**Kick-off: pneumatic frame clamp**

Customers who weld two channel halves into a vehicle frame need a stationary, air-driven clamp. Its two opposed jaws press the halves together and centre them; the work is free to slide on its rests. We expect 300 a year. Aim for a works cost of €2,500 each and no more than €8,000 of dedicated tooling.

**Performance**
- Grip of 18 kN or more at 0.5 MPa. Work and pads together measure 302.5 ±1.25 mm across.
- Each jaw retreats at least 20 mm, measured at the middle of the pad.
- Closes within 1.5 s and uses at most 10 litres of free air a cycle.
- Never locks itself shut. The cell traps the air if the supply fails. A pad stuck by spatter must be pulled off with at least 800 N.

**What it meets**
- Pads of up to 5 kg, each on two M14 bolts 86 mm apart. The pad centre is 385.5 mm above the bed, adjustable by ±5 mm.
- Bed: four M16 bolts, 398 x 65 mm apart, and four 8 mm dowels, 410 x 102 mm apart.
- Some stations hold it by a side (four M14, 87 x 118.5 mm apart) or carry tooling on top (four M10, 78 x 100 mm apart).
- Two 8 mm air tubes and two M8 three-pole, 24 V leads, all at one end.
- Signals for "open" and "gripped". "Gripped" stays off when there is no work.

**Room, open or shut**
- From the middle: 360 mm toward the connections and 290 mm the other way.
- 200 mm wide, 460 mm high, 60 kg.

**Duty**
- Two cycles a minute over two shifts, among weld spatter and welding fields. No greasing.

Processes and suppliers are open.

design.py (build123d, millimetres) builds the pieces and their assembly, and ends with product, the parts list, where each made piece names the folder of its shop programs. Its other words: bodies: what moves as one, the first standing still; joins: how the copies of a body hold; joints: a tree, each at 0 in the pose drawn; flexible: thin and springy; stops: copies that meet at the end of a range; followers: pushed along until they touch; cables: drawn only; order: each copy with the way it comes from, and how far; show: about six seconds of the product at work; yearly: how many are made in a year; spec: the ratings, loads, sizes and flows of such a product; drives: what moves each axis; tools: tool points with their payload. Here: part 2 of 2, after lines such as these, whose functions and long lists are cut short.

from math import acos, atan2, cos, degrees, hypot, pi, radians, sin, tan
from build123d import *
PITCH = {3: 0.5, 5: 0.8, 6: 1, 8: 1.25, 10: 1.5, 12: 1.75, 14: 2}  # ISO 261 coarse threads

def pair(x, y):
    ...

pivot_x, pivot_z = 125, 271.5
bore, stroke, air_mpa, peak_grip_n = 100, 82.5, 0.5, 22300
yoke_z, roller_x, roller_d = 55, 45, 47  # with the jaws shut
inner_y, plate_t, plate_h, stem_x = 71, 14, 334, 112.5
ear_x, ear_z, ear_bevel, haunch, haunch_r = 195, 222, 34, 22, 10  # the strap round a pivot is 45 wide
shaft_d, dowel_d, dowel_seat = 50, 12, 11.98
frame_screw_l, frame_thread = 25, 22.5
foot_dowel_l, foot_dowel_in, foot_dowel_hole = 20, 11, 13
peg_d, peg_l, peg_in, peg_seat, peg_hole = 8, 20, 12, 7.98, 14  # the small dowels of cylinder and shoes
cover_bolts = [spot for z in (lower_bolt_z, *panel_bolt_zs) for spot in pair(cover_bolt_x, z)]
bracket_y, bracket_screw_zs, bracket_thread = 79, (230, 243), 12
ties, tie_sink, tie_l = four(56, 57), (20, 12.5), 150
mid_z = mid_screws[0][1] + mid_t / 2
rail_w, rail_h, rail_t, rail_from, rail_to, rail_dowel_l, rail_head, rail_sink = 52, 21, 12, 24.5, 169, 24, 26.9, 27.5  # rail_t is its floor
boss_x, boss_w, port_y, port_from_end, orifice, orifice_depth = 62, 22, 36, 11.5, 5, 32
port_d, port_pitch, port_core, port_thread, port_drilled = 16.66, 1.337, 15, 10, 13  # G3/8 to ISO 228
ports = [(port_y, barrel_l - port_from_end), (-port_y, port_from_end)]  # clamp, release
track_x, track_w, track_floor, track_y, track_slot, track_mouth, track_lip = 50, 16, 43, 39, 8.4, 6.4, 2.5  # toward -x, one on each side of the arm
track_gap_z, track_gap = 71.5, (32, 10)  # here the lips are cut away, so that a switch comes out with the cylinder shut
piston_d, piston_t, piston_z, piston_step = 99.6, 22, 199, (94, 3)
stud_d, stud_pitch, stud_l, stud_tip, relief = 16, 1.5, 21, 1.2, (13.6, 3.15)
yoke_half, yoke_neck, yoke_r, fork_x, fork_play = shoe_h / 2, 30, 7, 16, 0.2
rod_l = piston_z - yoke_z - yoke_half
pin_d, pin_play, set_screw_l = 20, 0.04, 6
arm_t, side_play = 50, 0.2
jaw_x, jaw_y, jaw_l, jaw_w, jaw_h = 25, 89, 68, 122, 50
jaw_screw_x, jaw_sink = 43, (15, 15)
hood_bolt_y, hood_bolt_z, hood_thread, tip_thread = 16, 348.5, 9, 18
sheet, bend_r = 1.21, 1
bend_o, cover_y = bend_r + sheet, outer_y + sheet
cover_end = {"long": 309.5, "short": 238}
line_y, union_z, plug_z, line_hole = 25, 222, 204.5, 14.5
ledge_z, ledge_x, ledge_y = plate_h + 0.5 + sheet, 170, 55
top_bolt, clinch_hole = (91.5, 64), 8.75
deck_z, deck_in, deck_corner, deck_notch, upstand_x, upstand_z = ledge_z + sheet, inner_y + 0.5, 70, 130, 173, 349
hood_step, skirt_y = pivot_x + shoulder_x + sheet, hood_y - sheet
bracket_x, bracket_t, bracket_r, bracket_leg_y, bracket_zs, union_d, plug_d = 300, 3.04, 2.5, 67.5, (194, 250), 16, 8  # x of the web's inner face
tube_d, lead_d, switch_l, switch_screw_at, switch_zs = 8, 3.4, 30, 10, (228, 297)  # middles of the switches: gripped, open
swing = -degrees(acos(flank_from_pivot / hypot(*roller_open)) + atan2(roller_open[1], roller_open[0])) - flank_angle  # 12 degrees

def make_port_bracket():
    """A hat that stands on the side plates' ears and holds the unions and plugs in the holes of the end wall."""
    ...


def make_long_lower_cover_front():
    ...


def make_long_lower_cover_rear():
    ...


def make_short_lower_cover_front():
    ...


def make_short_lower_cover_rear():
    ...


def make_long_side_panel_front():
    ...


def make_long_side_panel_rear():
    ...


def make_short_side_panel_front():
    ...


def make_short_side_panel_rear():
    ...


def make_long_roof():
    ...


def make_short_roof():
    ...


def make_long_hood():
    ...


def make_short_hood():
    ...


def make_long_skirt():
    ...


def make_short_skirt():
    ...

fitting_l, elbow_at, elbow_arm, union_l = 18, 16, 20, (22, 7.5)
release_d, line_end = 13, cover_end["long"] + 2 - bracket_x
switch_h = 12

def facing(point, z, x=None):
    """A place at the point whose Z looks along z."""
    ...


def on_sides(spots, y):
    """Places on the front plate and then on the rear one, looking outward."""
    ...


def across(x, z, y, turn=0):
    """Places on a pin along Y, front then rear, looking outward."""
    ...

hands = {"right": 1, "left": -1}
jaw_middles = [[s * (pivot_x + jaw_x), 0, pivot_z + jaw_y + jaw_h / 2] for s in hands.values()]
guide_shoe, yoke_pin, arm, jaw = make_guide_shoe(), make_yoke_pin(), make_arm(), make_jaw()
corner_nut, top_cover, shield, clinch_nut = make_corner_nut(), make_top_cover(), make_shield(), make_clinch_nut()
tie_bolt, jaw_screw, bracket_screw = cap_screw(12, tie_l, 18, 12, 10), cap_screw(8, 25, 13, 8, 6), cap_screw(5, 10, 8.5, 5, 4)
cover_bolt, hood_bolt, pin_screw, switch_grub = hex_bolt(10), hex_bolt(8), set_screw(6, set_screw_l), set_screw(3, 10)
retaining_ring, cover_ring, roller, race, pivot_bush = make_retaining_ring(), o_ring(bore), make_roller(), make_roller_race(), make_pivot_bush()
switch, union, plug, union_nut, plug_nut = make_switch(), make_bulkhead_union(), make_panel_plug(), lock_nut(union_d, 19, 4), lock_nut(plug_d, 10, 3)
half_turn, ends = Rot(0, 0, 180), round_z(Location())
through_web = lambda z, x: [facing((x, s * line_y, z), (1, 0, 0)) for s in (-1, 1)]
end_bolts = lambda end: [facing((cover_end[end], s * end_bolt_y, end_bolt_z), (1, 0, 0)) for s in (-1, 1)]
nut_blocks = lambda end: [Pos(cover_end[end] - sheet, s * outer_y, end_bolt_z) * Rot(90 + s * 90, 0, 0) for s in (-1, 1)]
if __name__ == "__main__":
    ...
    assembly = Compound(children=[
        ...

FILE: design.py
        *[end * place * pivot_bush for end in ends for place in across(pivot_x, pivot_z, arm_t / 2)],  # Pivot bush
        *[end * Pos(pivot_x + jaw_x, 0, pivot_z + jaw_y) * jaw for end in ends],  # Jaw
        *[end * Pos(pivot_x + jaw_screw_x, 0, pivot_z + jaw_y + jaw_h - jaw_sink[1]) * jaw_screw for end in ends],  # Jaw screw
        Location() * make_port_bracket(),  # Port bracket-1
        *[facing((ear_x + bracket_t, y, z), (1, 0, 0)) * bracket_screw for h in bracket_screw_zs for y, z in pair(bracket_y, h)],  # Bracket screw
        *[place * union for place in through_web(union_z, bracket_x)],  # Bulkhead union
        *[place * union_nut for place in through_web(union_z, bracket_x + bracket_t)],  # Union nut
        *[place * plug for place in through_web(plug_z, bracket_x)],  # Switch plug
        *[place * plug_nut for place in through_web(plug_z, bracket_x + bracket_t)],  # Plug nut
        Location() * make_long_lower_cover_front(),  # Long lower cover front-1
        Location() * make_long_lower_cover_rear(),  # Long lower cover rear-1
        half_turn * make_short_lower_cover_front(),  # Short lower cover front-1
        half_turn * make_short_lower_cover_rear(),  # Short lower cover rear-1
        Location() * make_long_side_panel_front(),  # Long side panel front-1
        Location() * make_long_side_panel_rear(),  # Long side panel rear-1
        half_turn * make_short_side_panel_front(),  # Short side panel front-1
        half_turn * make_short_side_panel_rear(),  # Short side panel rear-1
        Location() * make_long_roof(),  # Long roof-1
        half_turn * make_short_roof(),  # Short roof-1
        *[end * place * corner_nut for end, name in zip(ends, cover_end) for place in nut_blocks(name)],  # Corner nut
        *[end * facing((top_bolt[0], s * top_bolt[1], ledge_z - sheet), (0, 0, -1)) * clinch_nut for end in ends for s in (-1, 1)],  # Clinch nut
        *[end * top_cover for end in ends],  # Top cover
        *[end * shield for end in ends],  # Shield
        Location() * make_long_hood(),  # Long hood-1
        half_turn * make_short_hood(),  # Short hood-1
        Location() * make_long_skirt(),  # Long skirt-1
        half_turn * make_short_skirt(),  # Short skirt-1
        *[place * cover_bolt for place in on_sides(cover_bolts, cover_y)],  # Side bolt
        *[end * place * cover_bolt for end, name in zip(ends, cover_end) for place in end_bolts(name)],  # End bolt
        *[end * Pos(top_bolt[0], s * top_bolt[1], deck_z) * cover_bolt for end in ends for s in (-1, 1)],  # Top bolt
        *[end * facing((hood_step, s * hood_bolt_y, hood_bolt_z), (1, 0, 0)) * hood_bolt for end in ends for s in (-1, 1)],  # Hood bolt
    ])


def copies(name, *numbers):
    return [f"{name}-{n}" for n in numbers]


def made(material, finish, *names, **more):
    return {name: {"folder": name.lower().replace(" ", "_"), "material": material, "finish": finish, **more} for name in names}


def thread(male, d, pitch, start, end):
    return {"male": male, "d": d, "pitch": pitch, "from": start, "to": end}


def put(way, travel, *names, **more):
    """One step; without a way, the first piece of a group."""
    return {"put": list(names), **({"from": list(way), "travel": travel} if way else {}), **more}


def group(name, *steps):
    return {"group": name, "steps": list(steps)}


UP, DOWN, FRONT, REAR, RIGHT, LEFT = (0, 0, 1), (0, 0, -1), (0, -1, 0), (0, 1, 0), (1, 0, 0), (-1, 0, 0)
stud_thread = lambda z, way: thread(True, stud_d, stud_pitch, [0, 0, z + way * stud_l], [0, 0, z + way * relief[1]])
port_male = [thread(True, port_d, port_pitch, [0, 0, 0], [0, 0, -8])]
# Screws that clamp only a sheet stretch too little to stay tight by preload: they are bought with a locking patch, which holds again after a cover has been off.
PATCHED = "with nylon thread lock patch to DIN 267-28"
thrust = round(air_mpa * pi * bore**2 / 4)


def side_steps(n, inward):
    """A side plate with its dowels and its rail."""
    outward = tuple(-v for v in inward)
    return group(f"side {n}", put(None, 0, f"Side plate-{n}"), *[put(outward, 40, *copies(name, 2 * n - 1, 2 * n)) for name in ("Base dowel", "Rail dowel")],
                 put(inward, 30, f"Guide rail-{n}"), put(inward, 40, *copies("Rail screw", 2 * n - 1, 2 * n)))


def arm_steps(n):
    a, b = (FRONT, REAR) if n == 1 else (REAR, FRONT)
    return group(f"arm {n}", put(None, 0, f"Arm-{n}"), put(a, 40, f"Pivot bush-{2 * n - 1}"), put(b, 40, f"Pivot bush-{2 * n}"))


def cover_steps(n, end, out):
    """One end's covers: three weldments and two lower halves."""
    near, far = (2 * n - 1, 2 * n) if n == 1 else (2 * n, 2 * n - 1)
    front_bolts, rear_bolts = ((2, 4, 6), (7, 9, 11)) if n == 1 else ((1, 3, 5), (8, 10, 12))
    panel = lambda side, k, inward: group(f"{end} {side} panel", put(None, 0, f"{end} side panel {side}-1"), put(inward, 20, f"Corner nut-{k}"), put(DOWN, 10, f"Clinch nut-{k}"))
    return [panel("front", near, REAR), panel("rear", far, FRONT),
            group(f"{end} upper cover", put(None, 0, f"{end} roof-1"), put(FRONT, 50, f"@{end} front panel"), put(REAR, 50, f"@{end} rear panel")),
            put(out, 260, f"@{end} upper cover"), put(FRONT, 20, *copies("Side bolt", *front_bolts[1:])), put(REAR, 20, *copies("Side bolt", *rear_bolts[1:])),
            *[put(out, 240, f"{end} lower cover {side}-1") if end == "Long" else put(way, 110, f"{end} lower cover {side}-1") for side, way in (("front", FRONT), ("rear", REAR))],
            put(FRONT, 20, f"Side bolt-{front_bolts[0]}"), put(REAR, 20, f"Side bolt-{rear_bolts[0]}"), put(out, 20, *copies("End bolt", near, far)),
            group(f"{end} deck", put(None, 0, f"Top cover-{n}"), put(UP, 30, f"Shield-{n}")),
            {"put": [f"@{end} deck"], "path": [[0, 0, 3], [-20 * out[0], 0, 0], [0, 0, 70]]}, put(UP, 20, *copies("Top bolt", near, far)),
            group(f"{end} hood", put(None, 0, f"{end} skirt-1"), put(UP, 50, f"{end} hood-1")),
            put(UP, 130, f"@{end} hood"), put(out, 20, *copies("Hood bolt", near, far)), put(UP, 40, f"Jaw-{n}"), put(UP, 50, f"Jaw screw-{n}")]


def line(d, finish, *points):
    return {"d": d, "finish": finish, "through": [["frame", list(point), list(way)] for point, way in points]}


def switch_lead(s, z, way):
    """From a switch, between tie bolts and side plate, and under the pivot to its plug."""
    x, y, run_z = 2 - track_floor - switch_h, inner_y - 4, 226
    return line(lead_d, "grey rubber", ((x, s * track_y, z + way * switch_l / 2), (0, 0, way)), ((-72, s * 46, track_gap_z + mid_z + way), (-0.6, s, 0)),
                ((-74, s * 63, 246), (0.3, s * 0.3, -1)), ((-50, s * y, run_z), RIGHT), ((60, s * y, run_z), RIGHT), ((130, s * 50, plug_z), RIGHT), ((210, s * 50, plug_z), RIGHT),
                ((bracket_x - 14, s * line_y, plug_z), RIGHT))


product = {
    "name": "Pneumatic frame clamp",
    "yearly": 300,
    "pieces": {
        **made("aluminium 6061-T6", "aluminium", "Base", "Side plate", "Top plate", "Cylinder plate", "Head cover", "Rod cover"),
        **made("aluminium 6061-T6", "aluminium", "Piston", threads=[thread(False, stud_d, stud_pitch, [0, 0, relief[1]], [0, 0, piston_t])]),
        **made("aluminium 6063-T6", "aluminium", "Barrel"),
        **made("steel C45", "chrome", "Piston rod", threads=[stud_thread(rod_l, 1), stud_thread(0, -1)]),
        **made("alloy steel 42CrMo4", "blackened steel", "Yoke", threads=[thread(False, stud_d, stud_pitch, [0, 0, yoke_half], [0, 0, -yoke_half])]),
        **made("alloy steel 42CrMo4", "blackened steel", "Arm"),
        **made("steel C45", "blackened steel", "Jaw", "Closing stop"),
        **made("steel C45", "#3a2a24 blackened steel", "Pivot shaft"),
        **made("steel C45", "steel", "Guide rail", "Yoke pin"),
        **made("mild steel S235", "zinc steel", "Keeper", "Pivot spacer"),
        **made("sintered bronze", "bronze", "Guide shoe"),
        **made("rubber NBR", "black rubber", "Bumper"),
        **made("mild steel S235", "#aab3c0 paint", "Corner nut"),
        **made("steel DC01", "#aab3c0 paint", "Top cover", "Shield", *[f"{end} {part}" for end in ("Long", "Short") for part in (
            "lower cover front", "lower cover rear", "side panel front", "side panel rear", "roof", "hood", "skirt")]),
        **made("steel DC01", "black paint", "Port bracket"),
        **{name: {"bought": f"DIN 7984 low head socket screw M{d}x{frame_screw_l}", "material": "steel", "finish": "zinc steel", "threads": [thread(True, d, PITCH[d], [0, 0, 0], [0, 0, -frame_screw_l])]}
           for name, d in (("Base screw", 12), ("Top screw", 12), ("Middle screw", 10))},
        "Keeper screw": {"bought": "DIN 7991 countersunk socket screw M8x16", "material": "steel", "finish": "blackened steel", "threads": [thread(True, 8, PITCH[8], [0, 0, -4], [0, 0, -16])]},
        "Tie bolt": {"bought": f"ISO4762 M12x{tie_l}", "finish": "zinc steel"},  # 35 N m
        "Rail screw": {"bought": "ISO10642 M12x25", "finish": "blackened steel"},
        "Stop screw": {"bought": "ISO4762 M10x25"},
        "Jaw screw": {"bought": "ISO4762 M8x25", "finish": "blackened steel"},
        "Bracket screw": {"bought": f"ISO4762 M5x10 {PATCHED}"},
        **{name: {"bought": f"ISO4017 M6x10 {PATCHED}", "finish": "zinc steel"} for name in ("Side bolt", "End bolt", "Top bolt")},
        "Hood bolt": {"bought": f"ISO4017 M6x8 {PATCHED}", "finish": "zinc steel"},
        "Pin screw": {"bought": f"ISO4026 M6x{set_screw_l}"},
        "Switch screw": {"bought": "ISO4026 M3x10"},
        "Clinch nut": {"bought": "CLINCH M6"},
        "Base dowel": {"bought": f"ISO2338 {dowel_d}x{foot_dowel_l}", "finish": "blackened steel"},
        "Rail dowel": {"bought": f"ISO2338 {dowel_d}x{rail_dowel_l}", "finish": "steel"},
        **{name: {"bought": f"ISO2338 {peg_d}x{peg_l}", "finish": "steel"} for name in ("Cylinder dowel", "Shoe dowel")},
        # A roller bears up to 12.5 kN of its 42 kN static rating.
        **{name: {"bought": "needle track roller bearing NATV 20 PP X, 20x47x25, hardened, sealed and greased for life", "material": "steel", "finish": "steel"} for name in ("Roller", "Roller race")},
        "Shim": {"bought": "DIN 988 shim ring 20x28x1", "material": "steel", "finish": "steel"},
        "Retaining ring": {"bought": "DIN 471 circlip 20x1.2", "material": "spring steel", "finish": "blackened steel", "flexible": True},
        # Both kinds run dry, on a lining of PTFE in bronze; they have a steel back
        "Pivot bush": {"bought": "maintenance-free PTFE-lined flanged bush 50x55x25, flange 65x2.5, ISO 3547", "material": "bronze", "finish": "bronze"},
        "Rod bush": {"bought": "maintenance-free PTFE-lined bush 30x34x10, ISO 3547", "material": "bronze", "finish": "bronze"},
        "Cover O-ring": {"bought": "ORING 96x2", "material": "rubber NBR"},
        "Stud O-ring": {"bought": "ORING 13x2", "material": "rubber NBR"},
        "Rod seal": {"bought": "NBR quad ring seal 29.74x3.53, size 217", "material": "rubber NBR", "finish": "black rubber"},
        "Piston seal": {"bought": "NBR quad ring seal 91.67x3.53, size 239", "material": "rubber NBR", "finish": "black rubber"},
        "Scraper": {"bought": "NBR snap-in rod scraper 30x38x4/6.5", "material": "rubber NBR", "finish": "black rubber"},
        "Wear band": {"bought": "split PTFE wear ring 96x100x4.9", "material": "PTFE", "finish": "#7a6a4a plastic", "flexible": True},
        "Magnet": {"bought": "bonded ferrite ring magnet 80x96x4, axial, 0.24 T", "material": "ferrite", "finish": "dark grey plastic", "grams": 33},
        "Air elbow": {"bought": "swivel push-in elbow G3/8 for 8 mm tube, with seal", "material": "brass", "finish": "nickel", "threads": port_male},
        "Air fitting": {"bought": "push-in fitting G3/8 for 8 mm tube, with seal", "material": "brass", "finish": "nickel", "threads": port_male},
        "Bulkhead union": {"bought": "push-in bulkhead union M16x1 for 8 mm tube", "material": "brass", "finish": "black plastic", "threads": [thread(True, union_d, 1, [0, 0, union_l[1]], [0, 0, 0])]},
        "Union nut": {"bought": "lock nut M16x1", "material": "brass", "finish": "nickel", "threads": [thread(False, union_d, 1, [0, 0, 0], [0, 0, 4])]},
        "Switch plug": {"bought": "M8 panel plug connector for snap-on leads, 3 poles, 60 V 3 A", "material": "brass", "finish": "black plastic", "threads": [thread(True, plug_d, 1, [0, 0, line_end], [0, 0, 0])]},
        "Plug nut": {"bought": "lock nut M8x1", "material": "brass", "finish": "nickel", "threads": [thread(False, plug_d, 1, [0, 0, 0], [0, 0, 3])]},
        "Cylinder switch": {"bought": "weld-proof magnetic cylinder sensor with a taught window of up to 20 mm, three-wire PNP, 24 V DC 40 mA", "material": "PBT", "finish": "black plastic", "grams": 12,
                            "threads": [thread(False, 3, PITCH[3], [0.3, 0, switch_screw_at], [switch_h, 0, switch_screw_at])]},
    },
    "bodies": {
        "frame": ["Base-1"],
        "slide": ["Piston-1", "Piston seal-1", "Wear band-1", "Magnet-1", "Stud O-ring-1", "Piston rod-1", "Yoke-1",
                  *[copy for name in ("Yoke pin", "Roller race", "Pin screw", "Guide shoe") for copy in copies(name, 1, 2)], *copies("Shoe dowel", 1, 2, 3, 4), *copies("Retaining ring", 1, 2, 3, 4)],
        **{f"{hand} roller": [f"Roller-{n}"] for n, hand in enumerate(hands, 1)},
        **{f"{hand} arm": [f"Arm-{n}", f"Jaw-{n}", f"Jaw screw-{n}", f"{end} hood-1", f"{end} skirt-1",
                           *[copy for name in ("Pivot bush", "Hood bolt") for copy in copies(name, 2 * n - 1, 2 * n)]]
           for n, hand, end in ((1, "right", "Long"), (2, "left", "Short"))},
    },
    "joins": [
        *[[f"{name}-{n}", f"Side plate-{(n + 1) // 2}", "press"] for name in ("Base dowel", "Rail dowel") for n in range(1, 5)],
        *[[f"Pivot bush-{n}", f"Arm-{(n + 1) // 2}", "press"] for n in range(1, 5)],
        *[[f"Cylinder dowel-{n}", "Cylinder plate-1" if n % 3 else "Top plate-1", "press"] for n in range(1, 7)],
        *[[f"Shoe dowel-{n}", "Yoke-1", "press"] for n in range(1, 5)],
        ["Rod bush-1", "Rod cover-1", "press"], ["Bumper-1", "Head cover-1", "glue"], ["Magnet-1", "Piston-1", "glue"],
        # Roofs and hoods are spot welded at their laps; shields and corner nuts are TIG tacked.
        *[[f"{end} roof-1", f"{end} side panel {side}-1", "weld"] for end in ("Long", "Short") for side in ("front", "rear")],
        *[[f"{end} hood-1", f"{end} skirt-1", "weld"] for end in ("Long", "Short")],
        *[[f"Shield-{n}", f"Top cover-{n}", "weld"] for n in (1, 2)],
        # Clinch nuts are clinched: the sheet flows into their undercut
        *[[f"{name}-{n}", f"{panel}-1", how] for name, how in (("Corner nut", "weld"), ("Clinch nut", "press"))
          for n, panel in enumerate(("Long side panel front", "Long side panel rear", "Short side panel rear", "Short side panel front"), 1)],
    ],
    "joints": [
        {"name": "piston", "type": "slide", "on": "frame", "moves": "slide", "at": [0, 0, piston_z], "axis": [0, 0, 1], "range": [0, stroke]},
        *[{"name": f"{hand} arm", "type": "hinge", "on": "frame", "moves": f"{hand} arm", "at": [s * pivot_x, 0, pivot_z], "axis": [0, s, 0], "range": [0, swing]} for hand, s in hands.items()],
        *[{"name": f"{hand} roller", "type": "hinge", "on": "slide", "moves": f"{hand} roller", "at": [s * roller_x, 0, yoke_z], "axis": [0, s, 0]} for hand, s in hands.items()],
    ],
    # The weight of jaw and hood keeps each cam on its roller.
    "followers": [{"joint": f"{hand} arm", "between": [f"Arm-{n}", f"Roller-{n}"], "toward": 1} for n, hand in enumerate(hands, 1)],
    "stops": [{"joint": "piston", "at": 0, "between": ["Yoke-1", "Closing stop-1"]}, {"joint": "piston", "at": stroke, "between": ["Piston-1", "Bumper-1"]}],
    "drives": [{"joint": "piston", "by": ["Barrel-1", "Piston-1"], "rated": thrust, "peak": thrust, "speed": stroke, "brake": False}],  # closing; it opens with 3,574 N
    "tools": [{"on": f"Jaw-{n}", "at": at, "payload_kg": 5} for n, at in enumerate(jaw_middles, 1)],  # a contact pad; its mass is an estimate
    # Air: 0.5 MPa from the cell's five-port valve, 7.3 l a cycle. The rear union feeds the head port (clamp), the front one the rod port (release), each by an 8 mm tube.
    # Signals: 24 V DC, 40 mA from the cell's inputs. The front plug reaches the "open" switch, the rear one the "gripped" switch, each by a three-core lead.
    # "Gripped" is taught to be on from 1 to 18 off the stop, so that it is off once the piston rests when the work is missing, too narrow or too wide.
    # Valve, throttles, pilot check valves and stop circuit belong to the cell; the clamp has no motor, brake or board. All lines lie on the fixed frame.
    "cables": [
        line(tube_d, "black plastic", ((boss_x + elbow_at, port_y, mid_z + ports[0][1] - elbow_arm), DOWN), ((boss_x + elbow_at, port_y, union_z + 32), DOWN),
             ((boss_x + elbow_at + 32, port_y, union_z), RIGHT), ((200, port_y, union_z), RIGHT), ((bracket_x - union_l[0], line_y, union_z), RIGHT)),
        line(tube_d, "black plastic", ((boss_x + fitting_l, -port_y, mid_z + ports[1][1]), RIGHT), ((190, -port_y, union_z - 4), RIGHT), ((bracket_x - union_l[0], -line_y, union_z), RIGHT)),
        switch_lead(1, switch_zs[0], 1), switch_lead(-1, switch_zs[1], -1),
    ],
    # The frame lies on its rear plate while shafts, spacers, cylinder and arms are stacked on it, so that each rests where it is put.
    "order": [
        put(None, 0, "Base-1"), put(UP, 10, "Shim-1"), put(UP, 15, "Closing stop-1"), put(UP, 50, "Stop screw-1"),
        side_steps(2, FRONT), put(REAR, 40, "@side 2"), put(REAR, 40, *copies("Base screw", 5, 6, 7, 8)),
        put(REAR, 15, *copies("Keeper", 3, 4)), put(REAR, 25, *copies("Keeper screw", 5, 6, 7, 8)),
        put(FRONT, 30, *copies("Pivot shaft", 1, 2)), put(FRONT, 170, *copies("Pivot spacer", 2, 3)),
        group("rod cover", put(None, 0, "Rod cover-1"), put(UP, 20, "Rod bush-1"), put(DOWN, 20, "Rod seal-1"), put(DOWN, 15, "Scraper-1"), put(UP, 15, "Cover O-ring-1")),
        group("head cover", put(None, 0, "Head cover-1"), put(DOWN, 10, "Bumper-1"), put(DOWN, 15, "Cover O-ring-2")),
        group("piston", put(None, 0, "Piston-1"), put(DOWN, 15, "Wear band-1"), put(UP, 20, "Piston seal-1"), put(UP, 10, "Magnet-1")),
        group("barrel", put(None, 0, "Barrel-1"),
              *[{"put": [f"Cylinder switch-{n}"], "path": [[0, 0, mid_z + track_gap_z - z], [-20, 0, 0]]} for n, z in enumerate(switch_zs, 1)],
              put(RIGHT, 20, "Air elbow-1", "Air fitting-1")),
        group("top", put(None, 0, "Top plate-1"), put(FRONT, 25, "Cylinder dowel-3"), put(REAR, 25, "Cylinder dowel-6")),
        arm_steps(1), arm_steps(2),
        # Yoke and piston are each tightened against a 27 mm spanner on the rod's flats, before the barrel goes on.
        group("slide", put(None, 0, "Yoke-1"), put(FRONT, 25, *copies("Shoe dowel", 1, 2)), put(REAR, 25, *copies("Shoe dowel", 3, 4)),
              put(RIGHT, 50, "Roller race-1", "Roller-1"), put(LEFT, 50, "Roller race-2", "Roller-2"), put(FRONT, 90, *copies("Yoke pin", 1, 2)), put(UP, 20, *copies("Pin screw", 1, 2)),
              put(FRONT, 20, *copies("Retaining ring", 1, 3)), put(REAR, 20, *copies("Retaining ring", 2, 4)), put(UP, 30, "Piston rod-1")),
        group("cylinder", put(None, 0, "Cylinder plate-1"), put(FRONT, 25, *copies("Cylinder dowel", 1, 2)), put(REAR, 25, *copies("Cylinder dowel", 4, 5)),
              put(UP, 25, "@rod cover"), put(DOWN, 60, "@slide"), put(UP, 30, "Stud O-ring-1"), put(UP, 30, "@piston"), put(UP, 40, "@barrel"), put(UP, 20, "@head cover"),
              put(UP, 15, "@top"), put(UP, 170, *copies("Tie bolt", 1, 2, 3, 4)), put(FRONT, 20, "Guide shoe-1"), put(REAR, 20, "Guide shoe-2")),
        put(FRONT, 180, "@cylinder"), put(REAR, 40, *copies("Top screw", 3, 4), *copies("Middle screw", 3, 4)),
        put(FRONT, 140, "@arm 1"), put(FRONT, 140, "@arm 2"), put(FRONT, 70, *copies("Pivot spacer", 1, 4)),
        side_steps(1, REAR), put(FRONT, 40, "@side 1"), put(FRONT, 40, *copies("Base screw", 1, 2, 3, 4), *copies("Top screw", 1, 2), *copies("Middle screw", 1, 2)),
        put(FRONT, 15, *copies("Keeper", 1, 2)), put(FRONT, 25, *copies("Keeper screw", 1, 2, 3, 4)),
        put(LEFT, 20, *copies("Switch screw", 1, 2)),  # the switches are set between trial runs, with the supply shut off and both ends of the cylinder vented, by a key that passes beside the arm
        group("ports", put(None, 0, "Port bracket-1"), put(LEFT, 25, *copies("Switch plug", 1, 2)), put(RIGHT, 20, *copies("Plug nut", 1, 2)),
              put(LEFT, 25, *copies("Bulkhead union", 1, 2)), put(RIGHT, 20, *copies("Union nut", 1, 2))),
        put(RIGHT, 80, "@ports"), put(RIGHT, 20, *copies("Bracket screw", 1, 2, 3, 4)),
        *cover_steps(1, "Long", RIGHT), *cover_steps(2, "Short", LEFT),
    ],
    "show": [{"move": {"piston": stroke}, "seconds": 1.5}, {"move": {"piston": 0}, "seconds": 1.5}, {"move": {"piston": stroke}, "seconds": 1.5}, {"move": {"piston": 0}, "seconds": 1.5}],
    "spec": {
        "size": [562.5, 181, 410.5], "grams": 50000, "volts": 24,  # the mass is an estimate
        "loads": [{"in": "Barrel-1", "bar": 10 * air_mpa},
                  *[{"on": f"Jaw-{n}", "newtons": peak_grip_n, "way": list(way), "at": at} for n, way, at in zip((1, 2), (RIGHT, LEFT), jaw_middles)]],
        "flows": [{"of": "air", "bar": 10 * air_mpa, "bore": 3, "in": [boss_x + elbow_at, port_y, mid_z + ports[0][1] - elbow_arm + 5], "out": [0, 30, piston_z + stroke / 2], "open": {"piston": 0}},
                  {"of": "air", "bar": 10 * air_mpa, "bore": 3, "in": [boss_x + fitting_l - 5, -port_y, mid_z + ports[1][1]], "out": [0, 30, piston_z + stroke / 2], "open": {"piston": stroke}}],
    },
}
